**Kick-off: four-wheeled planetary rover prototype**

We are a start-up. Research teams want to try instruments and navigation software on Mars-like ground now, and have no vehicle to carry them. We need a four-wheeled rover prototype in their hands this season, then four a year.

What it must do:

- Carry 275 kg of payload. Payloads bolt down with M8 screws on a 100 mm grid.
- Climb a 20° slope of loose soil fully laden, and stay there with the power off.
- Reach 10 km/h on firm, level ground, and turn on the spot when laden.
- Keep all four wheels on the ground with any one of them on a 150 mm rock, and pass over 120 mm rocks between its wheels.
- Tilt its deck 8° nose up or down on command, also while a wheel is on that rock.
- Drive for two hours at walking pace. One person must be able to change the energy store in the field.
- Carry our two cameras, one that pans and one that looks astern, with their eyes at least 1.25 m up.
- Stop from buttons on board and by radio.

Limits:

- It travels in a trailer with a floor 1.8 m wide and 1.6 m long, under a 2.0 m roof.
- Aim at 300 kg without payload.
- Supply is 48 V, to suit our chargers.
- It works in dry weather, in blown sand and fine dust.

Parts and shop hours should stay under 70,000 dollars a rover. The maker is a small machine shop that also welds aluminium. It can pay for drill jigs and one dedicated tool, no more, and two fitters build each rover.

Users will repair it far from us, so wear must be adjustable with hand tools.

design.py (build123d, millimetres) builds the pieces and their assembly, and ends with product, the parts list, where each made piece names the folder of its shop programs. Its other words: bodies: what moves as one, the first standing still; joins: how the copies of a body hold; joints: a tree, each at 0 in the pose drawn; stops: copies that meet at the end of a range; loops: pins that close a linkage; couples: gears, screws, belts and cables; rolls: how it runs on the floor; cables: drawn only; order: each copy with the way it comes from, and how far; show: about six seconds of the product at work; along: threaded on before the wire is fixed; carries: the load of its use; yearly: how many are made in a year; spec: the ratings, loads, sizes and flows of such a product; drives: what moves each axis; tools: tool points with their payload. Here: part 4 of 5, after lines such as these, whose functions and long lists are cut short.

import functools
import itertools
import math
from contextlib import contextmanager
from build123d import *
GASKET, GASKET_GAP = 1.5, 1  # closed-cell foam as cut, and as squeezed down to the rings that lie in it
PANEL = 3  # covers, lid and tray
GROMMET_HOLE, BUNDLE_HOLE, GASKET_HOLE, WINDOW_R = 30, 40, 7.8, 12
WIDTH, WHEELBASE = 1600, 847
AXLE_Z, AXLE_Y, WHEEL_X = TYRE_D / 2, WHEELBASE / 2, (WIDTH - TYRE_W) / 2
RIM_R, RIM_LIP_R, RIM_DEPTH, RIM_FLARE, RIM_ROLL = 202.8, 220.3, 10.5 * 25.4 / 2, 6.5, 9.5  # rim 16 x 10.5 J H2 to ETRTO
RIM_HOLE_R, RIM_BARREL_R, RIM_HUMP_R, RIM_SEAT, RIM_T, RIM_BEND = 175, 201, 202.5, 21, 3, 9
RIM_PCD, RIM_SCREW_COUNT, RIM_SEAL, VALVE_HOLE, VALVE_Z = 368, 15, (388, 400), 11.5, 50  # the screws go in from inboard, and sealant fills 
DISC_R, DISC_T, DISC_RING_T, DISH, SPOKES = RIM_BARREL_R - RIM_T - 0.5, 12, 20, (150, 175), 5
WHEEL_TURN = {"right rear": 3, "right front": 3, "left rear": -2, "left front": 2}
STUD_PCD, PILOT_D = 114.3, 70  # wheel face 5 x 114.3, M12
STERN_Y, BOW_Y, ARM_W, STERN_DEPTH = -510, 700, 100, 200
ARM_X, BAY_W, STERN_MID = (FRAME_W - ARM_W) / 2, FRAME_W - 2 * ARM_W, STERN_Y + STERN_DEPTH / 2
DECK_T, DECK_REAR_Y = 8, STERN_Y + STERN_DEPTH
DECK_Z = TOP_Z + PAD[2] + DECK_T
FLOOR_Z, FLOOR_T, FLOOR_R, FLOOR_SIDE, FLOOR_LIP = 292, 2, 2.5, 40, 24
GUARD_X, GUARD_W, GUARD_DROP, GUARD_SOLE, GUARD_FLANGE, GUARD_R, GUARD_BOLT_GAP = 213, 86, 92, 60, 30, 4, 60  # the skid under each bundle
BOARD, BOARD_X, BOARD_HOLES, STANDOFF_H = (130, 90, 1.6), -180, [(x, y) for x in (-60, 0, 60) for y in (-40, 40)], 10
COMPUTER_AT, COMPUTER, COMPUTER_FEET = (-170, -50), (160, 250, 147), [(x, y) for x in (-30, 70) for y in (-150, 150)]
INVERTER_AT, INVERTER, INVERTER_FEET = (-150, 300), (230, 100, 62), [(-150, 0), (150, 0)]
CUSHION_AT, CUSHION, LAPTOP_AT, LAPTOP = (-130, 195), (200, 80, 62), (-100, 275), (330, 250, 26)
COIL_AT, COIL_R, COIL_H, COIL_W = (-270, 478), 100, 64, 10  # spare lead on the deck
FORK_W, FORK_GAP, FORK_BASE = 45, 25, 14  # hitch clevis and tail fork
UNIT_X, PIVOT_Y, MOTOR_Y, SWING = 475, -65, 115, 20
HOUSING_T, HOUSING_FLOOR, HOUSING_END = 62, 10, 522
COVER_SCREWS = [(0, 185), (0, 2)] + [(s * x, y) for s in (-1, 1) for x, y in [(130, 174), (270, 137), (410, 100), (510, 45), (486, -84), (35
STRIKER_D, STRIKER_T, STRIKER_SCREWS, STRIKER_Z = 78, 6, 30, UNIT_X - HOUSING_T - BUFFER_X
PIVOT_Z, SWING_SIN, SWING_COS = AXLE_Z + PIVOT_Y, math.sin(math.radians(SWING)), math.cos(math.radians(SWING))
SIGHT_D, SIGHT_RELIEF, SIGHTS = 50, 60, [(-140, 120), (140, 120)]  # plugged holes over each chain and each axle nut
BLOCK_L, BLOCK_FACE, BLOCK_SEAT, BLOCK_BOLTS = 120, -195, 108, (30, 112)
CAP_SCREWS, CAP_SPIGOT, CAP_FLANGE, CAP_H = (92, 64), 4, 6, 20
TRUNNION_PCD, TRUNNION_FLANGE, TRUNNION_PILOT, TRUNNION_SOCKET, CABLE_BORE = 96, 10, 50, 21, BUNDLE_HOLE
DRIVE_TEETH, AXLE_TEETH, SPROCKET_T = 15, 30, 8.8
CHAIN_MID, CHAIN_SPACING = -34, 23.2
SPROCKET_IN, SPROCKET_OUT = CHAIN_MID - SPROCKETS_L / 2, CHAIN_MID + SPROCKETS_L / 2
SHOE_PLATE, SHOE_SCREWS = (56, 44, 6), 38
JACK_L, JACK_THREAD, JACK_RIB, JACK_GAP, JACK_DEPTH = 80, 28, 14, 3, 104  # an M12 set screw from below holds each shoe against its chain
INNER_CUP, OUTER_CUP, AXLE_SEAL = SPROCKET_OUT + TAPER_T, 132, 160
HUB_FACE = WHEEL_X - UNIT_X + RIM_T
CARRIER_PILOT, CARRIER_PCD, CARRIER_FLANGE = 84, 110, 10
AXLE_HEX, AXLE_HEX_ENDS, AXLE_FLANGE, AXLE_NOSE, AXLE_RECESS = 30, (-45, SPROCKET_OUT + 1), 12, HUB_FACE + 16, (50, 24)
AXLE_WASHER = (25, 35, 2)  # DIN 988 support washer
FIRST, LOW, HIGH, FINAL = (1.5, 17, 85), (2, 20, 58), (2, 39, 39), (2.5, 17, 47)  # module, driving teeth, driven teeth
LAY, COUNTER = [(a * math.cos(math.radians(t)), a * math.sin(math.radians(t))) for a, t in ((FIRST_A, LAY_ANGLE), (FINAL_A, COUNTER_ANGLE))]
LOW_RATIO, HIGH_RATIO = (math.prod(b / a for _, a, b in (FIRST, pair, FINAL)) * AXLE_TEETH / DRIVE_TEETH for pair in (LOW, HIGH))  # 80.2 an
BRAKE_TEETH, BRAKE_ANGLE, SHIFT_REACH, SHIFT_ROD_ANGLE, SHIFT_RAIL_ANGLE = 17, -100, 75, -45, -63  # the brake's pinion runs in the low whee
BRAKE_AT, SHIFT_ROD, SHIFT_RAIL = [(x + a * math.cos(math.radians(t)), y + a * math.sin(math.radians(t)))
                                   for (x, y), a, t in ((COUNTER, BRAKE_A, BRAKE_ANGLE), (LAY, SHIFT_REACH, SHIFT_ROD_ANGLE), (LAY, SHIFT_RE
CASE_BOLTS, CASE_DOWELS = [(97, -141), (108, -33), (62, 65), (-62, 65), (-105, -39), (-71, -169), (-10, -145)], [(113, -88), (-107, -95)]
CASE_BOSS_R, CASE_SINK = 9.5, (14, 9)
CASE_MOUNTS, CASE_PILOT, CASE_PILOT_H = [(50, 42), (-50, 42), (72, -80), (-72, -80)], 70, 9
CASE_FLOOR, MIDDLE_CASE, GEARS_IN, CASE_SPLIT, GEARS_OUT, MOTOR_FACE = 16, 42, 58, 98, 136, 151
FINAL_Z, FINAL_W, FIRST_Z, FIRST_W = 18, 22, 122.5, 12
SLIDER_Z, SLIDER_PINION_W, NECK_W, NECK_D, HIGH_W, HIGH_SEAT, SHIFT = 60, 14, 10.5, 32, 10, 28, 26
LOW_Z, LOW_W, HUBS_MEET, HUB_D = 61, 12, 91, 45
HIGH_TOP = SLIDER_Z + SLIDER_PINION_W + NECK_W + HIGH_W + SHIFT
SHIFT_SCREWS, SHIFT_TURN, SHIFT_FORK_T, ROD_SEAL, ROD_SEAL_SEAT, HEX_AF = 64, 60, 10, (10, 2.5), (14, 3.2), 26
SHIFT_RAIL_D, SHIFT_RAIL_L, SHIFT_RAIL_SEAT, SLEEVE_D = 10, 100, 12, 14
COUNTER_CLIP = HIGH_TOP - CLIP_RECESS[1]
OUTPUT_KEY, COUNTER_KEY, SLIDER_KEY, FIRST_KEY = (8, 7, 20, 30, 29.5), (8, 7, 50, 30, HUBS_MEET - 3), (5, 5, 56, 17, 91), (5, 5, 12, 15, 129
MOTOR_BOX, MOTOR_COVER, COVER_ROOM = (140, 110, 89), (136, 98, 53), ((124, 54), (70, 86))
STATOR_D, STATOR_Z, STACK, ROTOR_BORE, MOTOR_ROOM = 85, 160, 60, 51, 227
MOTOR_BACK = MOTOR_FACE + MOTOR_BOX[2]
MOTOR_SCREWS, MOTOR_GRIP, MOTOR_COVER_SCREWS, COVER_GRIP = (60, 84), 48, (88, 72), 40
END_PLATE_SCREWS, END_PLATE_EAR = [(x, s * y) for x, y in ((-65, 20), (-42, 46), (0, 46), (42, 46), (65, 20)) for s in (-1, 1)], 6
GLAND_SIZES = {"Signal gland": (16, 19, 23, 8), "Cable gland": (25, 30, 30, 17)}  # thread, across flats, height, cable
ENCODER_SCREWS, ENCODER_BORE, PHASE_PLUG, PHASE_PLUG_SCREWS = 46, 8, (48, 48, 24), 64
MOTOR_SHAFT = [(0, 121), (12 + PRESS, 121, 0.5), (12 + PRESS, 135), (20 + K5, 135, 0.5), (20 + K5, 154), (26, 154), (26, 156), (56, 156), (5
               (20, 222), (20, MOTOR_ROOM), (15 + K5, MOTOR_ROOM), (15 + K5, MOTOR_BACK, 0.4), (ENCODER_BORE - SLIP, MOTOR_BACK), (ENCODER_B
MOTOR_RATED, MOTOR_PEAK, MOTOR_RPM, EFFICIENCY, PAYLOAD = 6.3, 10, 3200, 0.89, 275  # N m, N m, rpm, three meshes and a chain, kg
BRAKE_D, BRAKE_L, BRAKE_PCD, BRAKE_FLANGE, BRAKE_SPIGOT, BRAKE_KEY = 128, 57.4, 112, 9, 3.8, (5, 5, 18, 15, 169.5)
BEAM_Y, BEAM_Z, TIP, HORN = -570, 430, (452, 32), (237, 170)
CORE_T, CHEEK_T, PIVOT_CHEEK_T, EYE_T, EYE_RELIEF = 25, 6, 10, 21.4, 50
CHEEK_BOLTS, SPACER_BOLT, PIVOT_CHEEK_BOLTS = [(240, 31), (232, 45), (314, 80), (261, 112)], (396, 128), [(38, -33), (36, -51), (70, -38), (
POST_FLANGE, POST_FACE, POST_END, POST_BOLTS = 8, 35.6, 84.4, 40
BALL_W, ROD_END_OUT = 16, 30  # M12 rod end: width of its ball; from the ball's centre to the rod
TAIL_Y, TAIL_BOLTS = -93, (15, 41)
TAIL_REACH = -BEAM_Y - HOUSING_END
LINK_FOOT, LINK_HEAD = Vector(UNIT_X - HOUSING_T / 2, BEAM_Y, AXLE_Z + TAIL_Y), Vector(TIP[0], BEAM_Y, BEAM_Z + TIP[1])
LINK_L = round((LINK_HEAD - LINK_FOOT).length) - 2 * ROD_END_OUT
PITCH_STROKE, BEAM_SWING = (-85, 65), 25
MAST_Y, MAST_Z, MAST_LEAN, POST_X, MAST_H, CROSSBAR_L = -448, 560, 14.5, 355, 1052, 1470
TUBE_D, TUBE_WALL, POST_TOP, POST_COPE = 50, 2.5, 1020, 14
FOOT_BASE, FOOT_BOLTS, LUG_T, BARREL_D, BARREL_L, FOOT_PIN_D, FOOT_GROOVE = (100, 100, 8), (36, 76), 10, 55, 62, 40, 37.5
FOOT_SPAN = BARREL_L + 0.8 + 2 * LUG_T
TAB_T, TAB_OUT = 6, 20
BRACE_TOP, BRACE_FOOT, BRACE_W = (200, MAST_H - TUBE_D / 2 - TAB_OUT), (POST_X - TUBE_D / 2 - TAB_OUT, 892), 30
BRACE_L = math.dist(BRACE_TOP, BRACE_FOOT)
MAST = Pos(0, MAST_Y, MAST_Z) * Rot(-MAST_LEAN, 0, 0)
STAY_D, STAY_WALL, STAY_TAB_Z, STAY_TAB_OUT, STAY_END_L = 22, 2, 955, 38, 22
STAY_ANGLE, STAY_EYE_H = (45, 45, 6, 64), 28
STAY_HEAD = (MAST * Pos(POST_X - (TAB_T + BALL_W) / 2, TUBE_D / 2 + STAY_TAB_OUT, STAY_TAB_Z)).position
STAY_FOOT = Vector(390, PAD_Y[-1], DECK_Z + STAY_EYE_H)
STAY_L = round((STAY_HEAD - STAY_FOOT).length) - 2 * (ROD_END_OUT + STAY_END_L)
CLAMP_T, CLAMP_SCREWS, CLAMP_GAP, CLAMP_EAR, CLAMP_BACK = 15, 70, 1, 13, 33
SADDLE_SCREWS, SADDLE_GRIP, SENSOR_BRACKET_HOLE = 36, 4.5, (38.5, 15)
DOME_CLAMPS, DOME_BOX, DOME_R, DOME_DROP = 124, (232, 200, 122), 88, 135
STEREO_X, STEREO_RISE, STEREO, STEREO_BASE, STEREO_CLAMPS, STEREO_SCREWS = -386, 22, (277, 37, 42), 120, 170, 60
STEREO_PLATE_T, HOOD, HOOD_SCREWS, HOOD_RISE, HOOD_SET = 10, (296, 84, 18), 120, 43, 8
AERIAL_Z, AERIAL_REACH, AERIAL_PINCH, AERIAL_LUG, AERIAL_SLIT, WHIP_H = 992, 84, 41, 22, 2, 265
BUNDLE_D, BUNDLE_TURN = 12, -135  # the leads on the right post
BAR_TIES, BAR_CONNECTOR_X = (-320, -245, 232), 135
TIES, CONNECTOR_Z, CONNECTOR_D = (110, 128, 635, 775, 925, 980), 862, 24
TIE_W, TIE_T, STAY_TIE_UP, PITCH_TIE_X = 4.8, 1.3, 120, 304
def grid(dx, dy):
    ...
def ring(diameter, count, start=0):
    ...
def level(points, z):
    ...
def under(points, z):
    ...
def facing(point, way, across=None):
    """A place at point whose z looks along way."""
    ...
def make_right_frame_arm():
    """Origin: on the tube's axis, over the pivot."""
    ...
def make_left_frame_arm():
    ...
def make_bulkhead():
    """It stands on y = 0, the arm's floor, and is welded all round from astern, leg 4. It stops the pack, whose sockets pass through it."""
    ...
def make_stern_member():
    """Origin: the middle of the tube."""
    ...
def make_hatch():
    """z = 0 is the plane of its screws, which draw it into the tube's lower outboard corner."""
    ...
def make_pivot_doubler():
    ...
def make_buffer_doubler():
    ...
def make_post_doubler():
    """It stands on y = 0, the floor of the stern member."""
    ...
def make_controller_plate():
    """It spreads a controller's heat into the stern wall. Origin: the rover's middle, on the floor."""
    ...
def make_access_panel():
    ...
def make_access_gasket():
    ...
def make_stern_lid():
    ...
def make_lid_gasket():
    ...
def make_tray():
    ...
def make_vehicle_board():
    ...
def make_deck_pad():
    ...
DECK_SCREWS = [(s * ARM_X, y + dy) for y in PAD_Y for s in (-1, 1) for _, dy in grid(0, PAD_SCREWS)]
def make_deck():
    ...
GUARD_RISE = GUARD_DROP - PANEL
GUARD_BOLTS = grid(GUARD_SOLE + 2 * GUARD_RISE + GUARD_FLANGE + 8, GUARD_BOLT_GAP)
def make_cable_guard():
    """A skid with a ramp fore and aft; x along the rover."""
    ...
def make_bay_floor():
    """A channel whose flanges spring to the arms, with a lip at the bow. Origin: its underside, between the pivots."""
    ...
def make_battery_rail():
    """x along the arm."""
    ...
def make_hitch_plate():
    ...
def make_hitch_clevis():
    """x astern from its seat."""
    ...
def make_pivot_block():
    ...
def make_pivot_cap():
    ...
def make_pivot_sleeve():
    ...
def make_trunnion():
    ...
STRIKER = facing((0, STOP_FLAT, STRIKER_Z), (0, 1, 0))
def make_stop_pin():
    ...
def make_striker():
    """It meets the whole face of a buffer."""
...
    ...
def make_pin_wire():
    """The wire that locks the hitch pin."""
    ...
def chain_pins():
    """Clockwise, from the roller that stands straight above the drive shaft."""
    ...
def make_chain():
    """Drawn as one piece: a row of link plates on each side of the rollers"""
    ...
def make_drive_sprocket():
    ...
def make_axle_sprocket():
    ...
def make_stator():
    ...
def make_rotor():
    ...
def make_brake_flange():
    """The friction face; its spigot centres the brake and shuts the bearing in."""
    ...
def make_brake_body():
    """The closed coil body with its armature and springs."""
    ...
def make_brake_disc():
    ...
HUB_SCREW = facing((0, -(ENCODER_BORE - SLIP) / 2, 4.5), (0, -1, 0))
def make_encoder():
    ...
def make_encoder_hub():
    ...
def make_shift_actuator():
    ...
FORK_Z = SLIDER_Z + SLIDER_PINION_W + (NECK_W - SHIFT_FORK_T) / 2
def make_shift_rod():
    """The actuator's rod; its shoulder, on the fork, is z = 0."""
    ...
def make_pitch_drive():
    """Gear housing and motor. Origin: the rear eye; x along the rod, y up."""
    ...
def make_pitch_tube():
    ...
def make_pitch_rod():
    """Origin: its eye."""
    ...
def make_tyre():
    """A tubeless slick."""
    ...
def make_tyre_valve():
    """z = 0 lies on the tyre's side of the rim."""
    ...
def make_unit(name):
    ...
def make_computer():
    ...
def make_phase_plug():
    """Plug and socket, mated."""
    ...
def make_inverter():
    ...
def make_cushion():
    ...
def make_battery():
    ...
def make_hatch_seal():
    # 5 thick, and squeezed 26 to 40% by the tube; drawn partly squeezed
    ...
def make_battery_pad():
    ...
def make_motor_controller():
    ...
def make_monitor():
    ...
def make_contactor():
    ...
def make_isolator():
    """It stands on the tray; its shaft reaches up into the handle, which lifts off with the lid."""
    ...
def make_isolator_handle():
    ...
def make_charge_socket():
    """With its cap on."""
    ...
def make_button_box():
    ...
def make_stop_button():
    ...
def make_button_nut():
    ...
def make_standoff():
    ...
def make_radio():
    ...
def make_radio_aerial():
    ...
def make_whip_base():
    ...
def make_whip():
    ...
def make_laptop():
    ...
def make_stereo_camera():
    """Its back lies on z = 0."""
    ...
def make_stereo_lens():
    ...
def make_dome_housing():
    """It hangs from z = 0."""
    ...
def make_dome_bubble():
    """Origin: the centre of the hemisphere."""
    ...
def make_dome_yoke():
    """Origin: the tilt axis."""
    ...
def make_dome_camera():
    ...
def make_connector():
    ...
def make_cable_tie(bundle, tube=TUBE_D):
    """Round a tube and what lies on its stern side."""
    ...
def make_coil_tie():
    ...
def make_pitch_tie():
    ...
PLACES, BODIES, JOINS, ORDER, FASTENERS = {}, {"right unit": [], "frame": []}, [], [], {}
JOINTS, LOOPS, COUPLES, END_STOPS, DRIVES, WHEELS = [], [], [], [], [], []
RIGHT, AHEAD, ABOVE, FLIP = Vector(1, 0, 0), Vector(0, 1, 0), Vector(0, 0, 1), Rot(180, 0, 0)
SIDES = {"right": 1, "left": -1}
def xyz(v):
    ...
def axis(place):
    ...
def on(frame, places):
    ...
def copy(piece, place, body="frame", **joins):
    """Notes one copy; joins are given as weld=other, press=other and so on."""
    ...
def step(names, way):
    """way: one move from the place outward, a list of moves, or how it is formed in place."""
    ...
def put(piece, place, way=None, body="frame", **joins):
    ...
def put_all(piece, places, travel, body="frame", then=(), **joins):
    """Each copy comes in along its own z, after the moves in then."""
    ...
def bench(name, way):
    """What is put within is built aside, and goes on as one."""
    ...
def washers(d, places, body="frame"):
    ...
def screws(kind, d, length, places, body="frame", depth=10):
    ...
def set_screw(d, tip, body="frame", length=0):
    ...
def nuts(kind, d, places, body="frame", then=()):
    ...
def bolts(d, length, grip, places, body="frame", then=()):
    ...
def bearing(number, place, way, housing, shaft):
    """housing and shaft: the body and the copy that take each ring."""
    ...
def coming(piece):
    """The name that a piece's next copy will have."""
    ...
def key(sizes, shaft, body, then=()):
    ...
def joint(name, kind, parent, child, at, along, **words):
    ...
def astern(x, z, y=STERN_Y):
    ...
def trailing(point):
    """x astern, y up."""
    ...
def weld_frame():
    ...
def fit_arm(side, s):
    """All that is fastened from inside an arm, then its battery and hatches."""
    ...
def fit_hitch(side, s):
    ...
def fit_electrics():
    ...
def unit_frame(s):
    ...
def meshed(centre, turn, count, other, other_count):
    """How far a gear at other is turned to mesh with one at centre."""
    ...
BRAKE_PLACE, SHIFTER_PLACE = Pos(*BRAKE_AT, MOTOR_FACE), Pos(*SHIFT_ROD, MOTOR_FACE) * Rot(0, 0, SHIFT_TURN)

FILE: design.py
def build_gearbox(side, s):
    """The two-speed gearbox with its motor, brake, encoder and shift actuator."""
    unit, output, counter, lay, cluster, fork, motor, brake = (f"{side} {name}" for name in ("unit", "output", "counter", "layshaft", "cluster", "shift", "motor", "brake"))
    box, out = unit_frame(s) * Pos(0, MOTOR_Y), RIGHT * s * 200
    counter_turn = meshed((0, 0), 90, FINAL[2], COUNTER, FINAL[1])
    lay_turn = meshed(COUNTER, counter_turn, LOW[2], LAY, LOW[1])
    motor_turn, brake_turn = meshed(LAY, lay_turn, FIRST[2], (0, 0), FIRST[1]), meshed(COUNTER, counter_turn, LOW[2], BRAKE_AT, BRAKE_TEETH)
    at = lambda z, centre=(0, 0), turn=0: box * Pos(*centre, z) * Rot(0, 0, turn)
    on_output, on_counter, on_lay, on_motor, on_brake = (functools.partial(at, centre=c, turn=t)
                                                         for c, t in (((0, 0), 90), (COUNTER, counter_turn), (LAY, lay_turn), ((0, 0), motor_turn), (BRAKE_AT, brake_turn)))
    output_shaft, countershaft, layshaft, motor_shaft, brake_shaft = ((body, coming(piece)) for body, piece in
                                                                      ((output, "Output shaft"), (counter, "Countershaft"), (lay, "Layshaft"), (motor, "Motor shaft"), (brake, "Brake shaft")))

    case = unit, put("Final case", box, body=unit)
    put_all("Drain plug", [box * DRAIN], 30, unit)
    put_all("Breather", [box * BREATHER], 30, unit)
    put("Output seal", at(1 - CASE_PILOT_H), -out, unit, press=case[1])
    bearing("NJ206", box, out, case, output_shaft)
    with bench(f"{side} countershaft", out):
        put("Countershaft", on_counter(0), body=counter)
        bearing("NJ204", on_counter(CASE_FLOOR - 14), -out, case, countershaft)
    with bench(f"{side} output shaft", out):
        put("Output shaft", on_output(0), body=output)
        key(OUTPUT_KEY, on_output(0), output)
        final_wheel = put("Final wheel", on_output(FINAL_Z), out, output, press=output_shaft[1])
    key(COUNTER_KEY, on_counter(0), counter)
    put_all("Dowel", on(box, level(CASE_DOWELS, MIDDLE_CASE - 10)), 30, unit, press=case[1])
    with bench(f"{side} middle case", out):
        case = unit, put("Middle case", box, body=unit)
        bearing("NJ204", at(MIDDLE_CASE), -out, case, output_shaft)
        put("Shift rail", at(GEARS_IN - SHIFT_RAIL_SEAT, SHIFT_RAIL), out, unit, press=case[1])
    with bench(f"{side} brake shaft", out):
        put("Brake shaft", on_brake(0), body=brake)
        bearing("6202", on_brake(GEARS_IN - 11), -out, case, brake_shaft)
    low_wheel = put("Low wheel", on_counter(LOW_Z), out, counter)  # both slide onto the key by hand
    put("High wheel", on_counter(HIGH_TOP) * FLIP, out, counter)
    put("Circlip 30", on_counter(COUNTER_CLIP + 0.05), out, counter, snap=countershaft[1])
    with bench(f"{side} layshaft with gears", out):
        put("Layshaft", on_lay(0), body=lay)
        feather = key(SLIDER_KEY, on_lay(0), lay)
        with bench(f"{side} sliding gears", out):
            pinion = put("Sliding pinion", on_lay(SLIDER_Z), body=cluster)
            with bench(f"{side} fork", out):
                eye = put("Shift fork", at(FORK_Z, LAY), body=fork)
                put("Fork sleeve", at(FORK_Z, SHIFT_RAIL), out, fork, press=eye)
            put("Sliding gear", at(HIGH_TOP - HIGH_W - SHIFT, LAY, meshed(COUNTER, counter_turn, HIGH[2], LAY, HIGH[1])), out, cluster, press=pinion)
        key(FIRST_KEY, on_lay(0), lay)
        first_wheel = put("First wheel", on_lay(FIRST_Z), out, lay, press=layshaft[1])
        bearing("6202", on_lay(GEARS_IN - 11), -out, case, layshaft)
        case = unit, coming("Motor case")
        bearing("6202", on_lay(GEARS_OUT), out, case, layshaft)
    bearing("6004", on_counter(GEARS_OUT), out, case, countershaft)  # these two are warmed to 100 C and slid on
    bearing("6202", on_brake(GEARS_OUT), out, case, brake_shaft)
    with bench(f"{side} motor case", out):
        put("Motor case", box, body=unit)
        put("Input seal", at(GEARS_OUT + 5) * FLIP, -out, unit, press=case[1])
        put_all("Dowel", on(box, under(CASE_DOWELS, CASE_SPLIT + 10)), 30, unit, press=case[1])
        with bench(f"{side} rotor", out):
            put("Motor shaft", on_motor(0), body=motor)
            rotor = put("Rotor", on_motor(STATOR_Z), out, motor, glue=motor_shaft[1])
            bearing("6004", at(MOTOR_FACE - 9), -out, case, motor_shaft)
        motor_pinion = put("Motor pinion", on_motor(MOTOR_SHAFT[0][1]), -out, motor, press=motor_shaft[1])  # the shaft's free end stands on the anvil
    screws("Cap", 8, 120, on(box, level(CASE_BOLTS, MOTOR_FACE - CASE_SINK[1])), unit)
    put("Rod seal", at(MOTOR_FACE - ROD_SEAL_SEAT[1] / 2, SHIFT_ROD), out, unit)
    shifter = step([copy("Shift actuator", box * SHIFTER_PLACE, unit), copy("Shift rod", at(FORK_Z + SHIFT_FORK_T, SHIFT_ROD), fork)], out)
    screws("Cap", 5, 12, on(box, level(SHIFT_FEET, MOTOR_FACE + 4)), unit, depth=90)

    with bench(f"{side} brake flange", out):
        flange = put("Brake flange", box * BRAKE_PLACE, body=unit)
        put("Brake seal", box * BRAKE_PLACE * Pos(0, 0, 5) * FLIP, -out, unit, press=flange)
    key(BRAKE_KEY, on_brake(0), brake, [out])
    step([copy("Brake body", box * BRAKE_PLACE, unit), copy("Brake disc", on_brake(MOTOR_FACE), brake, glue=brake_shaft[1])], out)  # retaining compound keeps the keyed hub in place
    screws("Cap", 6, 70, on(box, level(BRAKE_FEET, MOTOR_FACE + BRAKE_L)), unit)

    with bench(f"{side} stator", out):
        housing = unit, put("Motor housing", at(MOTOR_FACE), body=unit)
        bearing("6202", at(MOTOR_ROOM), -out, housing, motor_shaft)
        stator = put("Stator", at(STATOR_Z), -out, unit, glue=housing[1])
        for name, place in GLANDS.items():
            put_all(name, [at(MOTOR_FACE) * place], 30, unit)
    screws("Cap", 6, 60, on(box, level(grid(*MOTOR_SCREWS), MOTOR_FACE + MOTOR_GRIP)), unit)
    step([copy("Encoder", at(MOTOR_BACK), unit), copy("Encoder hub", at(MOTOR_BACK), motor)], out)
    set_screw(3, at(MOTOR_BACK) * HUB_SCREW, motor)
    screws("Cap", 3, 8, on(box, level(grid(ENCODER_SCREWS, 0), MOTOR_BACK + 2)), unit)
    put_all("Standoff", on(box, level(grid(0, PHASE_PLUG_SCREWS), MOTOR_BACK)), 20, unit)
    put("Phase plug", at(MOTOR_BACK + STANDOFF_H), out, unit)
    screws("Cap", 3, 8, on(box, level(grid(0, PHASE_PLUG_SCREWS), MOTOR_BACK + STANDOFF_H + PANEL)), unit, depth=30)
    put("Motor cover", at(MOTOR_BACK), out, unit)
    screws("Cap", 5, 50, on(box, level(grid(*MOTOR_COVER_SCREWS), MOTOR_BACK + COVER_GRIP)), unit)
    put("Motor end plate", at(MOTOR_BACK + MOTOR_COVER[2]), out, unit)
    screws("Cap", 3, 8, on(box, level(END_PLATE_SCREWS, MOTOR_BACK + MOTOR_COVER[2] + PANEL)), unit)

    for body, place in ((output, on_output(CASE_FLOOR / 2)), (counter, on_counter(LOW_Z)), (brake, on_brake(CASE_SPLIT)), (lay, on_lay(CASE_SPLIT)), (motor, on_motor(STATOR_Z))):
        joint(body, "hinge", unit, body, place.position, -RIGHT)
    joint(fork, "slide", unit, fork, at(MOTOR_FACE, SHIFT_ROD).position, RIGHT * s, range=[0, SHIFT])
    joint(cluster, "hinge", fork, cluster, on_lay(FORK_Z + SHIFT_FORK_T / 2).position, -RIGHT)
    # The couples are those of low gear. Shifted, the sliding gear drives the high wheel at 1 to 1 and the pinion runs free
    # The brake lies on the wheels' side of the sliding gears, so it holds in neutral too. Gears are changed at rest: the brake takes the load off the
    # teeth, the motor creeps while their pointed ends find the gaps, and the brake opens only when the actuator reports the end of its stroke.
    for follows, drive, ratio, pair in ((counter, output, -FINAL[2] / FINAL[1], [countershaft[1], final_wheel]), (brake, counter, -LOW[2] / BRAKE_TEETH, [brake_shaft[1], low_wheel]),
                                        (cluster, counter, -LOW[2] / LOW[1], [pinion, low_wheel]), (lay, cluster, 1, [feather, pinion]), (motor, lay, -FIRST[2] / FIRST[1], [motor_pinion, first_wheel])):
        COUPLES.append({"follows": follows, "drive": drive, "ratio": ratio, "between": pair})
    # In low gear, for both wheels of a side together; high gear gives 116 rpm, which is 12.7 km/h.
    torque = LOW_RATIO * EFFICIENCY
    DRIVES.append({"joint": f"{side} rear wheel", "by": [stator, rotor], "rated": round(MOTOR_RATED * torque), "peak": round(MOTOR_PEAK * torque), "speed": round(6 * MOTOR_RPM / LOW_RATIO), "brake": True})
    DRIVES.append({"joint": fork, "by": shifter, "rated": 150, "peak": 250, "speed": 20})


def build_axle(side, s, end, e):
    """One axle with its carrier, sprockets, chain and tensioner; e is the end of the housing. Returns the axle's place."""
    unit, wheel, output, frame, out = f"{side} unit", f"{side} {end} wheel", f"{side} output", unit_frame(s), RIGHT * s * 280
    plane = frame * Pos(0, 0, CHAIN_MID) * Rot(0, 90 - 90 * e, 0) * Pos(0, 0, -CHAIN_SPACING / 2)
    loop = plane * Pos(0, MOTOR_Y) * Rot(0, 0, -CHAIN_DIP)
    roller = max(chain_pins(), key=lambda p: p.X)
    teeth = loop * Pos(CHAIN_C, 0) * Rot(0, 0, math.degrees(math.atan2(roller.Y, roller.X - CHAIN_C)) + WHEEL_TURN[f"{side} {end}"] * 360 / AXLE_TEETH)
    hub = frame * Pos(e * AXLE_Y, 0)
    place, axle = facing(hub.position, RIGHT * s, teeth.x_axis.direction), (wheel, coming("Axle"))

    carrier = unit, put("Bearing carrier", hub, out, unit)
    screws("Cap", 8, 20, on(hub, level(ring(CARRIER_PCD, 6), CARRIER_FLANGE)), unit)
    bearing("30207", hub * Pos(0, 0, OUTER_CUP), out, carrier, axle)
    put("Axle seal", hub * Pos(0, 0, AXLE_SEAL) * FLIP, out, unit, press=carrier[1])
    with bench(f"{side} {end} axle", out):
        put("Axle", place, body=wheel)
        screws("Cap", 12, 45, on(place, under(ring(STUD_PCD, SPOKES), HUB_FACE - AXLE_FLANGE)), wheel)  # the wheel studs
    bearing("30207", hub * Pos(0, 0, INNER_CUP) * FLIP, -out, carrier, axle)
    large = put("Axle sprocket", teeth, -out, wheel)
    put("Axle washer", place * Pos(0, 0, SPROCKET_IN) * FLIP, -out, wheel)
    put("Axle nut", place * Pos(0, 0, SPROCKET_IN - AXLE_WASHER[2]) * FLIP, -out, wheel)
    joint(wheel, "hinge", unit, wheel, (hub * Pos(0, 0, OUTER_CUP / 2)).position, -RIGHT)

    small = put("Drive sprocket", plane * Pos(0, MOTOR_Y) * Rot(0, 0, 90), -out, output)
    chain = put("Chain", loop, "wound", unit)
    COUPLES.append({"follows": output, "drive": wheel, "between": [small, large], "belt": chain} if end == "rear" else {"follows": wheel, "drive": output, "between": [large, small], "belt": chain})
    heel = frame * SHOES[e] * SHOE_HEEL
    with bench(f"{side} {end} shoe", -out):
        put("Chain shoe", frame * SHOES[e], body=unit)
        put_all("Shoe plate", [heel], 30, unit)
        screws("Button", 5, 16, on(heel, level(grid(SHOE_SCREWS, 0), SHOE_PLATE[2])), unit)
    set_screw(12, frame * JACKS[e], unit, JACK_L)
    return place


def fit_drive_unit(side, s):
    """Returns the places of its two axles."""
    unit, frame, out = f"{side} unit", unit_frame(s), RIGHT * s * 220
    pivot, cover_z = frame * Pos(0, PIVOT_Y), -HOUSING_T - GASKET_GAP - PANEL
    number = list(SIDES).index(side)
    block = "frame", f"Pivot block-{number + 1}"
    put("Pivot seal", pivot * Pos(0, 0, BLOCK_FACE + BLOCK_L - 1) * FLIP, out, press=block[1])
    with bench(f"{side} drive unit", out):
        housing = put("Beam housing", frame, body=unit)
        put("Cable sleeve", pivot, out, unit, press=housing)
        with bench(f"{side} gearbox", out):
            build_gearbox(side, s)
        screws("Countersunk", 8, 25, on(frame * Pos(0, MOTOR_Y), under(CASE_MOUNTS, -HOUSING_FLOOR)), unit)
        axles = {end: build_axle(side, s, end, e) for end, e in zip(("rear", "front")[::s], (-1, 1))}
        put("Circlip 25", frame * Pos(0, MOTOR_Y, SPROCKET_IN - 0.05) * FLIP, -out, f"{side} output", snap=f"Output shaft-{number + 1}")
        trunnion = unit, put("Trunnion", pivot, -out, unit)
        screws("Countersunk", 10, 30, on(pivot, under(ring(TRUNNION_PCD, 6), -HOUSING_T - TRUNNION_FLANGE)), unit)
        put("Chain gasket", frame * Pos(0, 0, -HOUSING_T - (GASKET_GAP + GASKET) / 2), -out, unit)
        put_all("Gasket ring", on(frame, under(COVER_RINGS, -HOUSING_T)), 20, unit)
        cover = put("Chain cover", frame * Pos(0, 0, cover_z), -out, unit)
        screws("Button", 5, 16, on(frame, under(COVER_SCREWS, cover_z)), unit)
        put_all("Inspection plug", on(frame, level(SIGHTS, 0)), 30, unit, snap=housing)
        put_all("Inspection plug", on(frame, under(grid(WHEELBASE, 0), cover_z)), 30, unit, snap=cover)
        put_all("Jack bung", on(frame, JACK_MOUTHS), 40, unit, press=housing)
        put_all("Stop pin", on(frame, STOP_PLACES[::s]), 70, unit)
        screws("Button", 8, 25, on(frame, STOP_SCREWS), unit)
        seats = [frame * place * STRIKER for place in STOP_PLACES[::s]]
        strikers = put_all("Striker", seats, 30, unit)
        screws("Countersunk", 6, 12, [seat_place * p for seat_place in seats for p in level(grid(0, STRIKER_SCREWS), STRIKER_T)], unit)
        tail = trailing((s * LINK_FOOT.X, BEAM_Y, LINK_FOOT.Z))
        put("Tail fork", tail, AHEAD * -30, unit)
        screws("Cap", 8, 30, [tail * facing((FORK_BASE - TAIL_REACH, y, 0), RIGHT) for y in TAIL_BOLTS], unit)
    END_STOPS.extend({"joint": f"{side} pivot", "at": at, "between": [striker, f"Buffer-{2 * number + k + 1}"]} for k, (at, striker) in enumerate(zip((-SWING, SWING), strikers)))
    inner, wide = BLOCK_FACE + CAP_SPIGOT, BEARINGS["6012"][2]
    bearing("6012", pivot * Pos(0, 0, BLOCK_FACE + BLOCK_SEAT - wide), -out, block, trunnion)
    put("Pivot sleeve", pivot * Pos(0, 0, inner + wide), -out, unit)
    bearing("6012", pivot * Pos(0, 0, inner), -out, block, trunnion)
    put("Pivot nut", pivot * Pos(0, 0, inner) * FLIP, -out, unit)
    cap = pivot * Pos(0, 0, BLOCK_FACE) * FLIP
    put_all("Pivot cable seal", [cap * Pos(0, 0, CAP_H)], 20, snap=put("Pivot cap", cap, -out))
    screws("Cap", 5, 16, on(cap, level(grid(*CAP_SCREWS), CAP_FLANGE)), depth=200)
    guard = Pos(s * GUARD_X, 0, FLOOR_Z - GUARD_DROP) * Rot(0, 0, 90)
    put("Cable guard", guard, ABOVE * -100)
    bolts(6, 16, PANEL + FLOOR_T, on(guard, under(GUARD_BOLTS, GUARD_RISE)))
    return axles


def fit_wheel(wheel, axle):
    place = axle * Pos(0, 0, HUB_FACE)
    out = axis(place) * 320
    with bench(wheel, out):
        centre, seam = put("Wheel centre", place, body=wheel), place * Pos(0, 0, -RIM_T)
        put_all("Dowel", on(place, under(RIM_DOWELS, 10)), 30, wheel, press=centre)
        outer = put("Outer rim half", seam, -out, wheel)
        put_all("Tyre valve", [seam * VALVE], 40, wheel, snap=outer)
        put("Rim seal", seam, "poured", wheel, glue=[outer, coming("Rim half")])
        WHEELS.append([wheel, put("Tyre", seam, -out, wheel, press=[outer, coming("Rim half")])])
        put("Rim half", seam * Rot(0, 0, 180 + 180 / RIM_SCREW_COUNT) * FLIP, -out, wheel)
        screws("Cap", 6, 16, on(seam, under(RIM_SCREWS, -RIM_T)), wheel, depth=RIM_DEPTH)
    nuts("Lock", 12, washers(12, on(place, level(ring(STUD_PCD, SPOKES), DISC_T)), wheel), wheel)


def rod_end(face, ball, bore, body, ball_body):
    """A rod end and its jam nut on a rod's end face; the ball's bore lies along bore."""
    along = axis(face)
    nuts("Thin", 12, [facing(face.position, along, bore.cross(along))], body)
    step([copy("Rod end", facing(ball, along, bore.cross(along)), body), copy("Rod end ball", facing(ball, ABOVE, bore.cross(ABOVE)), ball_body)], along * 60)


def rod_faces(foot, head, length):
    """The two end faces of a rod that lies midway between two balls."""
    along = (head - foot).normalized()
    return [facing((foot + head) / 2 + way * length / 2, way, way.cross(AHEAD)) for way in (-along, along)]


def sided(point, s):
    return Vector(s * point.X, point.Y, point.Z)


BEAM = astern(0, BEAM_Z, BEAM_Y)


def fit_linkage():
    """Two arms on one pin; the actuator between their horns makes them one beam of adjustable bend."""
    outside = CORE_T / 2 + CHEEK_T
    with bench("differential beam", AHEAD * -100):
        for side, s in reversed(SIDES.items()):
            arm, place = f"{side} arm", BEAM * Rot(0, 90 - 90 * s, 0)
            joint(arm, "hinge", "frame", arm, BEAM.position, AHEAD, range=[-BEAM_SWING, BEAM_SWING], holds_by="load")
            with bench(arm, RIGHT * 100 if s > 0 else None):
                core = put(f"{side.title()} arm core", place, body=arm)
                put("Arm cheek", place * Pos(0, 0, -outside), axis(place) * -30, arm)
                put("Spacer", place * Pos(*SPACER_BOLT, -CORE_T / 2), axis(place) * 40, arm)
                put("Arm cheek", place * Pos(0, 0, CORE_T / 2), axis(place) * 30, arm)
                bolts(6, 50, 2 * outside, on(BEAM, level([(s * x, y) for x, y in CHEEK_BOLTS + [SPACER_BOLT]], outside)), arm)
                if s < 0:
                    put_all("Bush", [place * turn * Pos(0, 0, EYE_T / 2) for turn in (Pos(), FLIP)], 30, arm, press=core)  # bushes are sold oversize and drawn as fitted
                    continue
                for z, turn in ((CORE_T / 2, Pos()), (-CORE_T / 2 - PIVOT_CHEEK_T, FLIP)):
                    cheek = put("Pivot cheek", place * Pos(0, 0, z), axis(place * turn) * 30, arm)
                    put_all("Bush", [place * turn * Pos(0, 0, CORE_T / 2 + PIVOT_CHEEK_T)], 30, arm, press=cheek)
                bolts(6, 55, CORE_T + 2 * PIVOT_CHEEK_T, on(BEAM, level(PIVOT_CHEEK_BOLTS, CORE_T / 2 + PIVOT_CHEEK_T)), arm)
    washer = astern(0, BEAM_Z, STERN_Y - POST_END)
    put("End washer", washer, AHEAD * -30)
    screws("Button", 8, 20, [washer * Pos(0, 0, 4)])

    rear_eye, rod_eye = BEAM * Pos(-HORN[0], HORN[1]), BEAM * Pos(*HORN)
    drive, tube, rod = step([copy("Pitch drive", rear_eye, "actuator"), copy("Pitch tube", rear_eye, "actuator"), copy("Pitch rod", rod_eye, "actuator rod")], ABOVE * 150)
    for eye, arm in ((rear_eye, "left arm"), (rod_eye, "right arm")):
        put("Shoulder screw", eye * Pos(0, 0, outside - 40), AHEAD * -70, arm)
        washers(12, [eye * Pos(0, 0, -outside) * FLIP], arm)
        nuts("Lock", 10, [eye * Pos(0, 0, outside - 40) * FLIP], arm)
    put("Pitch tie", rear_eye * facing((PITCH_TIE_X, 0, 0), RIGHT), "tied", "actuator", tie=tube)
    joint("actuator eye", "hinge", "left arm", "actuator", rear_eye.position, AHEAD)
    joint("pitch", "slide", "actuator", "actuator rod", (BEAM * Pos(0, HORN[1])).position, RIGHT, range=list(PITCH_STROKE))
    LOOPS.append({"between": ["actuator rod", "right arm"], "at": xyz(rod_eye.position), "axis": xyz(AHEAD)})
    DRIVES.append({"joint": "pitch", "by": [tube, rod], "rated": 6800, "peak": 6800, "speed": 10, "brake": True})

    for side, s in SIDES.items():
        link, arm, unit, foot, head = f"{side} link", f"{side} arm", f"{side} unit", sided(LINK_FOOT, s), sided(LINK_HEAD, s)
        low, high = rod_faces(foot, head, LINK_L)
        with bench(link, [ABOVE * -45, AHEAD * -100]):
            put("Link rod", low * FLIP, body=link)
            rod_end(low, foot, RIGHT, link, unit)
            rod_end(high, head, AHEAD, link, arm)
        for ball, way, body, grip, length in ((facing(head, -AHEAD), RIGHT * s * 35, arm, 2 * outside, 55), (facing(foot, RIGHT * s), AHEAD * -40, unit, FORK_W, 65)):
            step([copy("Ball spacer", ball * turn * Pos(0, 0, BALL_W / 2), body) for turn in (Pos(), FLIP)], way)
            bolts(12, length, grip, [ball * Pos(0, 0, grip / 2)], body)
        joint(link, "ball", arm, link, head, axis(low), range={"tilt": [-13, 13], "lean": [-40, 40], "turn": [-13, 13]})
        LOOPS.append({"between": [link, unit], "at": xyz(foot), "type": "ball"})


def fit_deck():
    put("Deck", Pos(0, 0, DECK_Z - DECK_T), ABOVE * 150)
    screws("Button", 8, 20, level(DECK_SCREWS[:-4], DECK_Z))
    put_all("Stay bracket", [Pos(s * STAY_BRACKET_X, STAY_FOOT.Y, DECK_Z) * Rot(0, 0, 90 + 90 * s) for s in SIDES.values()], 30)
    screws("Button", 8, 25, level(DECK_SCREWS[-4:], DECK_Z + STAY_ANGLE[2]))
    for name, at, holes in (("Computer", COMPUTER_AT, COMPUTER_FEET), ("Inverter", INVERTER_AT, INVERTER_FEET)):
        put(name, Pos(*at, DECK_Z), ABOVE * 50)
        screws("Button", 8, 12, on(Pos(*at, DECK_Z), level(holes, PANEL)))
    cushion = put("Cushion", Pos(*CUSHION_AT, DECK_Z), ABOVE * 100, glue="Deck-1")  # double-sided tape
    put("Laptop", Pos(*LAPTOP_AT, DECK_Z + CUSHION[2]), ABOVE * 100, glue=[cushion, "Inverter-1"])  # self-adhesive hook-and-loop tape


def fit_mast():
    with bench("mast", axis(MAST) * 150):
        crossbar = put("Crossbar", MAST * Pos(0, 0, MAST_H))
        for side, s in SIDES.items():
            top, low = Vector(s * BRACE_TOP[0], 0, BRACE_TOP[1]), Vector(s * BRACE_FOOT[0], 0, BRACE_FOOT[1])
            place, up = MAST * Pos(s * POST_X, 0, 0), axis(MAST) * 80
            put("Brace tab", MAST * facing(top, AHEAD, -ABOVE), -up, weld=crossbar)
            with bench(f"{side} post", -up):
                post = put("Mast post", place)
                put("Foot barrel", place * facing((-BARREL_L / 2, 0, 0), RIGHT), -up, weld=post)
                put("Saddle plug", place * Pos(0, 0, POST_TOP), up, weld=post)
                put("Stay tab", place * facing((0, TUBE_D / 2 + STAY_TAB_OUT, STAY_TAB_Z), RIGHT), AHEAD * 30, weld=post)
                put("Brace tab", MAST * facing(low, AHEAD, RIGHT * -s), RIGHT * -s * 30, weld=post)
                if s > 0:
                    bracket = place * Pos(0, 0, AERIAL_Z)
                    put("Aerial bracket", bracket, up, clamp=post)
                    bolts(6, 30, 22, [bracket * facing((11, AERIAL_PINCH, CLAMP_T / 2), RIGHT)])
            put("Crossbar insert", place * facing((0, 0, MAST_H), RIGHT, ABOVE), RIGHT * s * 420)
            screws("Cap", 10, 70, [place * Pos(0, 0, MAST_H + TUBE_D / 2)])
            brace = MAST * facing((top + low) / 2 + AHEAD * TAB_T / 2, AHEAD, top - low)
            put_all("Corner brace", [brace], 40)
            bolts(6, 25, 2 * TAB_T, on(brace, under(grid(BRACE_L, 0), -TAB_T)))
            put_all("Tube plug", [MAST * facing((s * CROSSBAR_L / 2, 0, MAST_H), RIGHT * s)], 30, press=crossbar)
    for side, s in SIDES.items():
        pin = facing((s * (POST_X + FOOT_SPAN / 2), MAST_Y, MAST_Z), RIGHT * s, AHEAD * s)
        foot_pin = put("Foot pin", pin, RIGHT * s * 95)
        put("Circlip 40", pin * Pos(0, 0, -FOOT_SPAN - 0.15) * FLIP, [RIGHT * -s * 15, ABOVE * 100], snap=foot_pin)
        set_screw(8, MAST * facing((s * POST_X, (FOOT_PIN_D - 0.1) / 2, 0), AHEAD))
        foot, head = sided(STAY_FOOT, s), sided(STAY_HEAD, s)
        faces = rod_faces(foot, head, STAY_L)
        with bench(f"{side} stay", (AHEAD * 2 + ABOVE) * 50):
            tube = put("Stay tube", faces[0] * FLIP)
            put_all("Stay end", faces, 30, weld=tube)
            for face, ball in zip(faces, (foot, head)):
                rod_end(face * Pos(0, 0, STAY_END_L), ball, RIGHT, "frame", "frame")
        put("Ball spacer", facing(foot, RIGHT * -s) * Pos(0, 0, BALL_W / 2), AHEAD * 60)
        bolts(12, 45, (BALL_W + FORK_GAP) / 2 + STAY_ANGLE[2], [facing(foot, RIGHT * s) * Pos(0, 0, BALL_W / 2)])
        bolts(12, 40, BALL_W + TAB_T, [facing(head, RIGHT * -s) * Pos(0, 0, BALL_W / 2)])


BAR = (MAST * Pos(0, 0, MAST_H)).position
STAY_TIE = rod_faces(sided(STAY_FOOT, -1), sided(STAY_HEAD, -1), STAY_L)[0] * Pos(0, 0, -STAY_TIE_UP)
DOME_TOP = Pos(BAR - ABOVE * CLAMP_BACK)
STEREO_BACK = facing(BAR + Vector(STEREO_X, -CLAMP_BACK - STEREO_PLATE_T, STEREO_RISE), -AHEAD)


def saddles(middle, spacing, toward, holes):
    """Screws two saddles to what is on the bench; they open toward the crossbar. Returns their places."""
    places = [facing(BAR + RIGHT * (middle + x), RIGHT, toward.cross(RIGHT)) for x, _ in grid(spacing, 0)]
    step([copy("Clamp saddle", p, clamp="Crossbar-1") for p in places], toward * 60)
    screws("Cap", 5, 12, [p * facing((x, SADDLE_GRIP - CLAMP_BACK, 0), AHEAD) for p in places for x, _ in grid(SADDLE_SCREWS, 0)[:holes]], depth=40)
    return places


def caps(places, bracket=False):
    step([copy("Clamp cap", p, clamp="Crossbar-1") for p in places], places[0].y_axis.direction * 60)
    ears = [p * facing((-x, CLAMP_EAR, 0), AHEAD) for p in places for x, _ in grid(CLAMP_SCREWS, 0)]
    if bracket:
        put("Sensor bracket", ears[0] * Rot(0, 0, 180) * Pos(-Vector(SENSOR_BRACKET_HOLE)), AHEAD * 50)
        screws("Cap", 6, 35, [ears.pop(0) * Pos(0, 0, STAY_ANGLE[2])])
    screws("Cap", 6, 30, ears)


def fit_sensors():
    with bench("dome", ABOVE * -80):
        eye = DOME_TOP * Pos(0, 0, -DOME_DROP)
        housing, _, yoke, camera = step([copy("Dome housing", DOME_TOP), copy("Dome bubble", eye), copy("Dome yoke", eye, "dome yoke"), copy("Dome camera", eye, "dome camera")], None)
        clamps = saddles(0, DOME_CLAMPS, ABOVE, 2)
    caps(clamps, bracket=True)
    joint("pan", "hinge", "frame", "dome yoke", eye.position, ABOVE)
    joint("tilt", "hinge", "dome yoke", "dome camera", eye.position, -RIGHT, range=[0, 90])
    DRIVES.extend({"joint": name, "by": pair, "rated": 0.3, "peak": 0.5, "speed": 300} for name, pair in (("pan", [housing, yoke]), ("tilt", [yoke, camera])))
    with bench("stereo head", AHEAD * -80):
        put("Stereo plate", STEREO_BACK * Pos(0, -STEREO_RISE, -STEREO_PLATE_T))
        step([copy("Stereo camera", STEREO_BACK), *[copy("Stereo lens", STEREO_BACK * Pos(k * STEREO_BASE, 0, STEREO[2])) for k in (-1, 0, 1)]], AHEAD * -30)
        screws("Cap", 5, 16, on(STEREO_BACK, under(grid(STEREO_SCREWS, 0), -STEREO_PLATE_T)))
        hood = Pos(BAR + Vector(STEREO_X, -CLAMP_BACK - STEREO_PLATE_T / 2 - HOOD_SET, HOOD_RISE))
        put("Camera hood", hood, ABOVE * 30)
        screws("Cap", 4, 12, [hood * Pos(x, HOOD_SET, 4) for x, _ in grid(HOOD_SCREWS, 0)])
        clamps = saddles(STEREO_X, STEREO_CLAMPS, AHEAD, 1)
    caps(clamps)
    whip = MAST * Pos(POST_X, -AERIAL_REACH, AERIAL_Z + CLAMP_T)
    step([copy("Whip base", whip), copy("Whip", whip)], axis(MAST) * 40)
    nuts("Thin", 10, [whip * Pos(0, 0, -CLAMP_T) * FLIP])
    step([copy("Cable tie", MAST * Pos(POST_X, 0, z) * Rot(0, 0, BUNDLE_TURN), tie="Mast post-1") for z in TIES], "tied")
    put("Cable tie", MAST * Pos(-POST_X, 0, TIES[-1]), "tied", tie="Mast post-2")
    step([copy("Cable tie", facing(BAR + RIGHT * x, RIGHT, ABOVE), tie="Crossbar-1") for x in BAR_TIES], "tied")
    put("Stay tie", STAY_TIE, "tied", tie="Stay tube-2")
    step([copy("Coil tie", Pos(*COIL_AT, DECK_Z + TIE_T) * Rot(0, 0, turn) * Pos(COIL_R, 0) * Rot(90, 0, 0), rests="Deck-1") for turn in (90, 180)], "tied")
    for tube, place in (("Mast post-2", MAST * Pos(-POST_X, 0, CONNECTOR_Z)), ("Crossbar-1", facing(BAR + RIGHT * BAR_CONNECTOR_X, RIGHT, -ABOVE))):
        connector = put("Connector", place * Pos(0, -(TUBE_D + CONNECTOR_D + 6) / 2), AHEAD * -50)
        put("Connector tie", place * Pos(0, 0, 14), "tied", tie=[tube, connector])


def assemble():
    joint("right pivot", "hinge", "right unit", "frame", (ARM_X, 0, PIVOT_Z), -RIGHT, range=[-SWING, SWING], holds_by="load")
    joint("left pivot", "hinge", "frame", "left unit", (-ARM_X, 0, PIVOT_Z), RIGHT, range=[-SWING, SWING], holds_by="load")
    weld_frame()
    for side, s in SIDES.items():
        fit_arm(side, s)
        fit_hitch(side, s)
    fit_electrics()
    axles = {side: fit_drive_unit(side, s) for side, s in SIDES.items()}
    fit_linkage()
    fit_deck()
    fit_mast()
    fit_sensors()
    for side, pair in axles.items():
        for end, axle in pair.items():
            fit_wheel(f"{side} {end} wheel", axle)


def copies(piece, part):
    return [place * part for place in PLACES[piece]]


assemble()

if __name__ == "__main__":
    assembly = Compound(children=[
        *copies("Stern member", make_stern_member()),  # Stern member
        *copies("Right frame arm", make_right_frame_arm()),  # Right frame arm
        *copies("Left frame arm", make_left_frame_arm()),  # Left frame arm
        *copies("Deck pad", make_deck_pad()),  # Deck pad
        *copies("Deck", make_deck()),  # Deck
        *copies("Hatch", make_hatch()),  # Hatch
        *copies("Pivot block", make_pivot_block()),  # Pivot block
        *copies("Pivot cap", make_pivot_cap()),  # Pivot cap
        *copies("Beam housing", make_beam_housing()),  # Beam housing
        *copies("Bearing carrier", make_bearing_carrier()),  # Bearing carrier

        *copies("Tail fork", make_tail_fork()),  # Tail fork
        *copies("Final case", make_final_case()),  # Final case
        *copies("Middle case", make_middle_case()),  # Middle case
        *copies("Motor case", make_motor_case()),  # Motor case
        *copies("Motor housing", make_motor_housing()),  # Motor housing
        *copies("Motor cover", make_motor_cover()),  # Motor cover
        *copies("Spacer", make_spacer()),  # Spacer
        *copies("Foot base", make_foot_base()),  # Foot base
        *copies("Foot lug", make_foot_lug()),  # Foot lug
        *copies("Foot barrel", make_foot_barrel()),  # Foot barrel
        *copies("Mast post", make_mast_post()),  # Mast post
        *copies("Saddle plug", make_saddle_plug()),  # Saddle plug
        *copies("Crossbar", make_crossbar()),  # Crossbar
        *copies("Stay tab", make_stay_tab()),  # Stay tab
        *copies("Brace tab", make_brace_tab()),  # Brace tab
        *copies("Corner brace", make_corner_brace()),  # Corner brace
        *copies("Stay tube", make_stay_tube()),  # Stay tube
        *copies("Stay end", make_stay_end()),  # Stay end
        *copies("Stay bracket", make_stay_bracket()),  # Stay bracket
        *copies("Sensor bracket", make_sensor_bracket()),  # Sensor bracket
        *copies("Clamp saddle", make_clamp_saddle()),  # Clamp saddle
        *copies("Clamp cap", make_clamp_cap()),  # Clamp cap
        *copies("Aerial bracket", make_aerial_bracket()),  # Aerial bracket
        *copies("Crossbar insert", make_crossbar_insert()),  # Crossbar insert
        *copies("Hitch plate", make_hitch_plate()),  # Hitch plate
        *copies("Hitch clevis", make_hitch_clevis()),  # Hitch clevis
        *copies("Stereo plate", make_stereo_plate()),  # Stereo plate
        *copies("Wheel centre", make_wheel_centre()),  # Wheel centre
        *copies("Rim half", make_rim_half()),  # Rim half
        *copies("Access panel", make_access_panel()),  # Access panel
        *copies("Stern lid", make_stern_lid()),  # Stern lid
        *copies("Tray", make_tray()),  # Tray
        *copies("Bay floor", make_bay_floor()),  # Bay floor
        *copies("Chain cover", make_chain_cover()),  # Chain cover
        *copies("Left arm core", make_left_arm_core()),  # Left arm core
        *copies("Right arm core", make_right_arm_core()),  # Right arm core
        *copies("Arm cheek", make_arm_cheek()),  # Arm cheek
        *copies("Pivot cheek", make_pivot_cheek()),  # Pivot cheek
        *copies("Pivot doubler", make_pivot_doubler()),  # Pivot doubler
        *copies("Post doubler", make_post_doubler()),  # Post doubler
        *copies("Trunnion", make_trunnion()),  # Trunnion
        *copies("Axle", make_axle()),  # Axle
        *copies("Pivot sleeve", make_pivot_sleeve()),  # Pivot sleeve
        *copies("Beam post", make_beam_post()),  # Beam post
        *copies("Stop pin", make_stop_pin()),  # Stop pin
        *copies("Output shaft", make_output_shaft()),  # Output shaft
        *copies("Countershaft", make_countershaft()),  # Countershaft
        *copies("Layshaft", make_layshaft()),  # Layshaft
        *copies("Motor shaft", make_motor_shaft()),  # Motor shaft
        *copies("Motor pinion", make_motor_pinion()),  # Motor pinion
        *copies("First wheel", make_first_wheel()),  # First wheel
        *copies("Sliding pinion", make_sliding_pinion()),  # Sliding pinion
        *copies("Sliding gear", make_sliding_gear()),  # Sliding gear
        *copies("Low wheel", make_low_wheel()),  # Low wheel
        *copies("High wheel", make_high_wheel()),  # High wheel
        *copies("Final wheel", make_final_wheel()),  # Final wheel
        *copies("End washer", make_end_washer()),  # End washer
        *copies("Ball spacer", make_ball_spacer()),  # Ball spacer
        *copies("Link rod", make_link_rod()),  # Link rod
        *copies("Foot pin", make_foot_pin()),  # Foot pin
        *copies("Shoe plate", make_shoe_plate()),  # Shoe plate
        *copies("Shift fork", make_shift_fork()),  # Shift fork
        *copies("Battery rail", make_battery_rail()),  # Battery rail
        *copies("Chain shoe", make_chain_shoe()),  # Chain shoe
        *copies("Access gasket", make_access_gasket()),  # Access gasket
        *copies("Lid gasket", make_lid_gasket()),  # Lid gasket
        *copies("Chain gasket", make_chain_gasket()),  # Chain gasket
        *copies("Camera hood", make_camera_hood()),  # Camera hood
        *copies("Vehicle board", make_vehicle_board()),  # Vehicle board
        *copies("Controller plate", make_controller_plate()),  # Controller plate
        *copies("Cable guard", make_cable_guard()),  # Cable guard
        *copies("Motor end plate", make_motor_end_plate()),  # Motor end plate
        *copies("Outer rim half", make_outer_rim_half()),  # Outer rim half
        *copies("Striker", make_striker()),  # Striker
        *copies("Brake shaft", make_brake_shaft()),  # Brake shaft
        *copies("Fork sleeve", make_fork_sleeve()),  # Fork sleeve
        *copies("Bulkhead", make_bulkhead()),  # Bulkhead
        *copies("Buffer doubler", make_buffer_doubler()),  # Buffer doubler
        *copies("Bearing 6004 outer", make_bearing_ring("6004", True)),  # Bearing 6004 outer
        *copies("Bearing 6004 inner", make_bearing_ring("6004", False)),  # Bearing 6004 inner
        *copies("Bearing 6202 outer", make_bearing_ring("6202", True)),  # Bearing 6202 outer
        *copies("Bearing 6202 inner", make_bearing_ring("6202", False)),  # Bearing 6202 inner
        *copies("Bearing 6012 outer", make_bearing_ring("6012", True)),  # Bearing 6012 outer
        *copies("Bearing 6012 inner", make_bearing_ring("6012", False)),  # Bearing 6012 inner
        *copies("Bearing NJ204 outer", make_bearing_ring("NJ204", True)),  # Bearing NJ204 outer
        *copies("Bearing NJ204 inner", make_bearing_ring("NJ204", False)),  # Bearing NJ204 inner
        *copies("Bearing NJ206 outer", make_bearing_ring("NJ206", True)),  # Bearing NJ206 outer
        *copies("Bearing NJ206 inner", make_bearing_ring("NJ206", False)),  # Bearing NJ206 inner
        *copies("Bearing 30207 outer", make_taper_cup()),  # Bearing 30207 outer
        *copies("Bearing 30207 inner", make_taper_cone()),  # Bearing 30207 inner
        *copies("Bush", make_bush()),  # Bush
        *copies("Pivot seal", make_shaft_seal(70, 90, 10)),  # Pivot seal
        *copies("Axle seal", make_shaft_seal(50, 72, 8)),  # Axle seal
        *copies("Output seal", make_shaft_seal(30, 47, 7)),  # Output seal
        *copies("Input seal", make_shaft_seal(20, 32, 5)),  # Input seal
        *copies("Brake seal", make_shaft_seal(15, 26, 7)),  # Brake seal
        *copies("Rod seal", make_o_ring(*ROD_SEAL)),  # Rod seal
        *copies("Rim seal", make_rim_seal()),  # Rim seal
        *copies("Drain plug", make_drain_plug()),  # Drain plug
        *copies("Breather", make_breather()),  # Breather
        *copies("Key 8x7x20", make_key(OUTPUT_KEY)),  # Key 8x7x20
        *copies("Key 8x7x50", make_key(COUNTER_KEY)),  # Key 8x7x50
        *copies("Key 5x5x56", make_key(SLIDER_KEY)),  # Key 5x5x56
        *copies("Key 5x5x12", make_key(FIRST_KEY)),  # Key 5x5x12
        *copies("Key 5x5x18", make_key(BRAKE_KEY)),  # Key 5x5x18
        *copies("Circlip 25", make_circlip(23.9, 1.2, 3)),  # Circlip 25
        *copies("Circlip 30", make_circlip(28.6, 1.5, 3.5)),  # Circlip 30
        *copies("Circlip 40", make_circlip(37.5, 1.75, 4.4)),  # Circlip 40
        *copies("Gasket ring", make_gasket_ring()),  # Gasket ring
        *copies("Dowel", make_dowel()),  # Dowel
        *copies("Shift rail", make_pin(SHIFT_RAIL_D, 0, SHIFT_RAIL_L)),  # Shift rail
        *copies("Axle washer", make_axle_washer()),  # Axle washer
        *copies("Axle nut", make_bearing_nut(25, 38, 9)),  # Axle nut
        *copies("Pivot nut", make_bearing_nut(60, 80, 11)),  # Pivot nut
        *copies("Shoulder screw", make_shoulder_screw()),  # Shoulder screw
        *copies("Rod end", make_rod_end_body()),  # Rod end
        *copies("Rod end ball", make_rod_end_ball()),  # Rod end ball
        *copies("Hitch pin", make_hitch_pin()),  # Hitch pin
        *copies("Pin wire", make_pin_wire()),  # Pin wire
        *copies("Buffer", make_buffer()),  # Buffer
        *copies("Tray mount", make_tray_mount()),  # Tray mount
        *copies("Standoff", make_standoff()),  # Standoff
        *copies("Hatch knob", make_hatch_knob()),  # Hatch knob
        *copies("Grommet 2 mm", make_grommet(2, BUNDLE_HOLE)),  # Grommet 2 mm
        *copies("Grommet 5 mm", make_grommet(5)),  # Grommet 5 mm
        *copies("Lid cable seal", make_lid_cable_seal()),  # Lid cable seal
        *copies("Button cable seal", make_button_cable_seal()),  # Button cable seal
        *copies("Motor cable seal", make_motor_cable_seal()),  # Motor cable seal
        *copies("Pivot cable seal", make_pivot_cable_seal()),  # Pivot cable seal
        *copies("Inspection plug", make_inspection_plug()),  # Inspection plug
        *copies("Jack bung", make_jack_bung()),  # Jack bung
        *copies("Cable sleeve", make_cable_sleeve()),  # Cable sleeve
        *copies("Cable gland", make_gland(*GLAND_SIZES["Cable gland"])),  # Cable gland
        *copies("Signal gland", make_gland(*GLAND_SIZES["Signal gland"])),  # Signal gland
        *copies("Cable tie", make_cable_tie(BUNDLE_D)),  # Cable tie
        *copies("Connector tie", make_cable_tie(CONNECTOR_D + 6)),  # Connector tie
        *copies("Stay tie", make_cable_tie(3, STAY_D)),  # Stay tie
        *copies("Coil tie", make_coil_tie()),  # Coil tie
        *copies("Pitch tie", make_pitch_tie()),  # Pitch tie
        *copies("Tube plug", make_tube_plug()),  # Tube plug
        *copies("Chain", make_chain()),  # Chain
        *copies("Drive sprocket", make_drive_sprocket()),  # Drive sprocket
        *copies("Axle sprocket", make_axle_sprocket()),  # Axle sprocket
        *copies("Tyre", make_tyre()),  # Tyre
        *copies("Tyre valve", make_tyre_valve()),  # Tyre valve
        *copies("Stator", make_stator()),  # Stator
        *copies("Rotor", make_rotor()),  # Rotor
        *copies("Phase plug", make_phase_plug()),  # Phase plug
        *copies("Brake flange", make_brake_flange()),  # Brake flange
        *copies("Brake body", make_brake_body()),  # Brake body
        *copies("Brake disc", make_brake_disc()),  # Brake disc
        *copies("Encoder", make_encoder()),  # Encoder
        *copies("Encoder hub", make_encoder_hub()),  # Encoder hub
        *copies("Shift actuator", make_shift_actuator()),  # Shift actuator
        *copies("Shift rod", make_shift_rod()),  # Shift rod
        *copies("Pitch drive", make_pitch_drive()),  # Pitch drive
        *copies("Pitch tube", make_pitch_tube()),  # Pitch tube
        *copies("Pitch rod", make_pitch_rod()),  # Pitch rod
        *copies("Battery", make_battery()),  # Battery
        *copies("Battery pad", make_battery_pad()),  # Battery pad
        *copies("Hatch seal", make_hatch_seal()),  # Hatch seal
        *copies("Motor controller", make_motor_controller()),  # Motor controller
        *copies("Battery monitor", make_monitor()),  # Battery monitor
        *copies("Inertial sensor", make_unit("Inertial sensor")),  # Inertial sensor
        *copies("Converter", make_unit("Converter")),  # Converter
        *copies("Contactor", make_contactor()),  # Contactor
        *copies("Fuse holder", make_unit("Fuse holder")),  # Fuse holder
        *copies("Branch fuses", make_unit("Branch fuses")),  # Branch fuses
        *copies("Controller fuses", make_unit("Controller fuses")),  # Controller fuses
        *copies("Relay box", make_unit("Relay box")),  # Relay box
        *copies("Return bar", make_unit("Return bar")),  # Return bar
        *copies("Isolator", make_isolator()),  # Isolator
        *copies("Isolator handle", make_isolator_handle()),  # Isolator handle
        *copies("Charge socket", make_charge_socket()),  # Charge socket
        *copies("Button box", make_button_box()),  # Button box
        *copies("Stop button", make_stop_button()),  # Stop button
        *copies("Button nut", make_button_nut()),  # Button nut
        *copies("Radio", make_radio()),  # Radio
        *copies("Radio aerial", make_radio_aerial()),  # Radio aerial
        *copies("Network switch", make_unit("Network switch")),  # Network switch
        *copies("Computer", make_computer()),  # Computer
        *copies("Inverter", make_inverter()),  # Inverter
        *copies("Cushion", make_cushion()),  # Cushion
        *copies("Laptop", make_laptop()),  # Laptop
        *copies("Stereo camera", make_stereo_camera()),  # Stereo camera
        *copies("Stereo lens", make_stereo_lens()),  # Stereo lens
        *copies("Dome housing", make_dome_housing()),  # Dome housing
        *copies("Dome bubble", make_dome_bubble()),  # Dome bubble
        *copies("Dome yoke", make_dome_yoke()),  # Dome yoke
        *copies("Dome camera", make_dome_camera()),  # Dome camera
        *copies("Whip base", make_whip_base()),  # Whip base
        *copies("Whip", make_whip()),  # Whip
        *copies("Connector", make_connector()),  # Connector
        *copies("Button screw M4x8", make_screw("Button", 4, 8)),  # Button screw M4x8
        *copies("Button screw M5x8", make_screw("Button", 5, 8)),  # Button screw M5x8
        *copies("Button screw M5x10", make_screw("Button", 5, 10)),  # Button screw M5x10
        *copies("Button screw M5x16", make_screw("Button", 5, 16)),  # Button screw M5x16
        *copies("Button screw M8x12", make_screw("Button", 8, 12)),  # Button screw M8x12
        *copies("Button screw M8x20", make_screw("Button", 8, 20)),  # Button screw M8x20
        *copies("Button screw M8x25", make_screw("Button", 8, 25)),  # Button screw M8x25
        *copies("Cap screw M3x6", make_screw("Cap", 3, 6)),  # Cap screw M3x6
        *copies("Cap screw M3x8", make_screw("Cap", 3, 8)),  # Cap screw M3x8
        *copies("Cap screw M4x12", make_screw("Cap", 4, 12)),  # Cap screw M4x12
        *copies("Cap screw M4x16", make_screw("Cap", 4, 16)),  # Cap screw M4x16
        *copies("Cap screw M5x12", make_screw("Cap", 5, 12)),  # Cap screw M5x12
        *copies("Cap screw M5x16", make_screw("Cap", 5, 16)),  # Cap screw M5x16
        *copies("Cap screw M5x50", make_screw("Cap", 5, 50)),  # Cap screw M5x50
        *copies("Cap screw M6x16", make_screw("Cap", 6, 16)),  # Cap screw M6x16
        *copies("Cap screw M6x20", make_screw("Cap", 6, 20)),  # Cap screw M6x20
        *copies("Cap screw M6x25", make_screw("Cap", 6, 25)),  # Cap screw M6x25
        *copies("Cap screw M6x30", make_screw("Cap", 6, 30)),  # Cap screw M6x30
        *copies("Cap screw M6x35", make_screw("Cap", 6, 35)),  # Cap screw M6x35
        *copies("Cap screw M6x50", make_screw("Cap", 6, 50)),  # Cap screw M6x50
        *copies("Cap screw M6x55", make_screw("Cap", 6, 55)),  # Cap screw M6x55
        *copies("Cap screw M6x60", make_screw("Cap", 6, 60)),  # Cap screw M6x60
        *copies("Cap screw M6x70", make_screw("Cap", 6, 70)),  # Cap screw M6x70
        *copies("Cap screw M8x20", make_screw("Cap", 8, 20)),  # Cap screw M8x20
        *copies("Cap screw M8x25", make_screw("Cap", 8, 25)),  # Cap screw M8x25
        *copies("Cap screw M8x30", make_screw("Cap", 8, 30)),  # Cap screw M8x30
        *copies("Cap screw M8x60", make_screw("Cap", 8, 60)),  # Cap screw M8x60
        *copies("Cap screw M8x120", make_screw("Cap", 8, 120)),  # Cap screw M8x120
        *copies("Cap screw M10x70", make_screw("Cap", 10, 70)),  # Cap screw M10x70
        *copies("Cap screw M12x40", make_screw("Cap", 12, 40)),  # Cap screw M12x40
        *copies("Cap screw M12x45", make_screw("Cap", 12, 45)),  # Cap screw M12x45
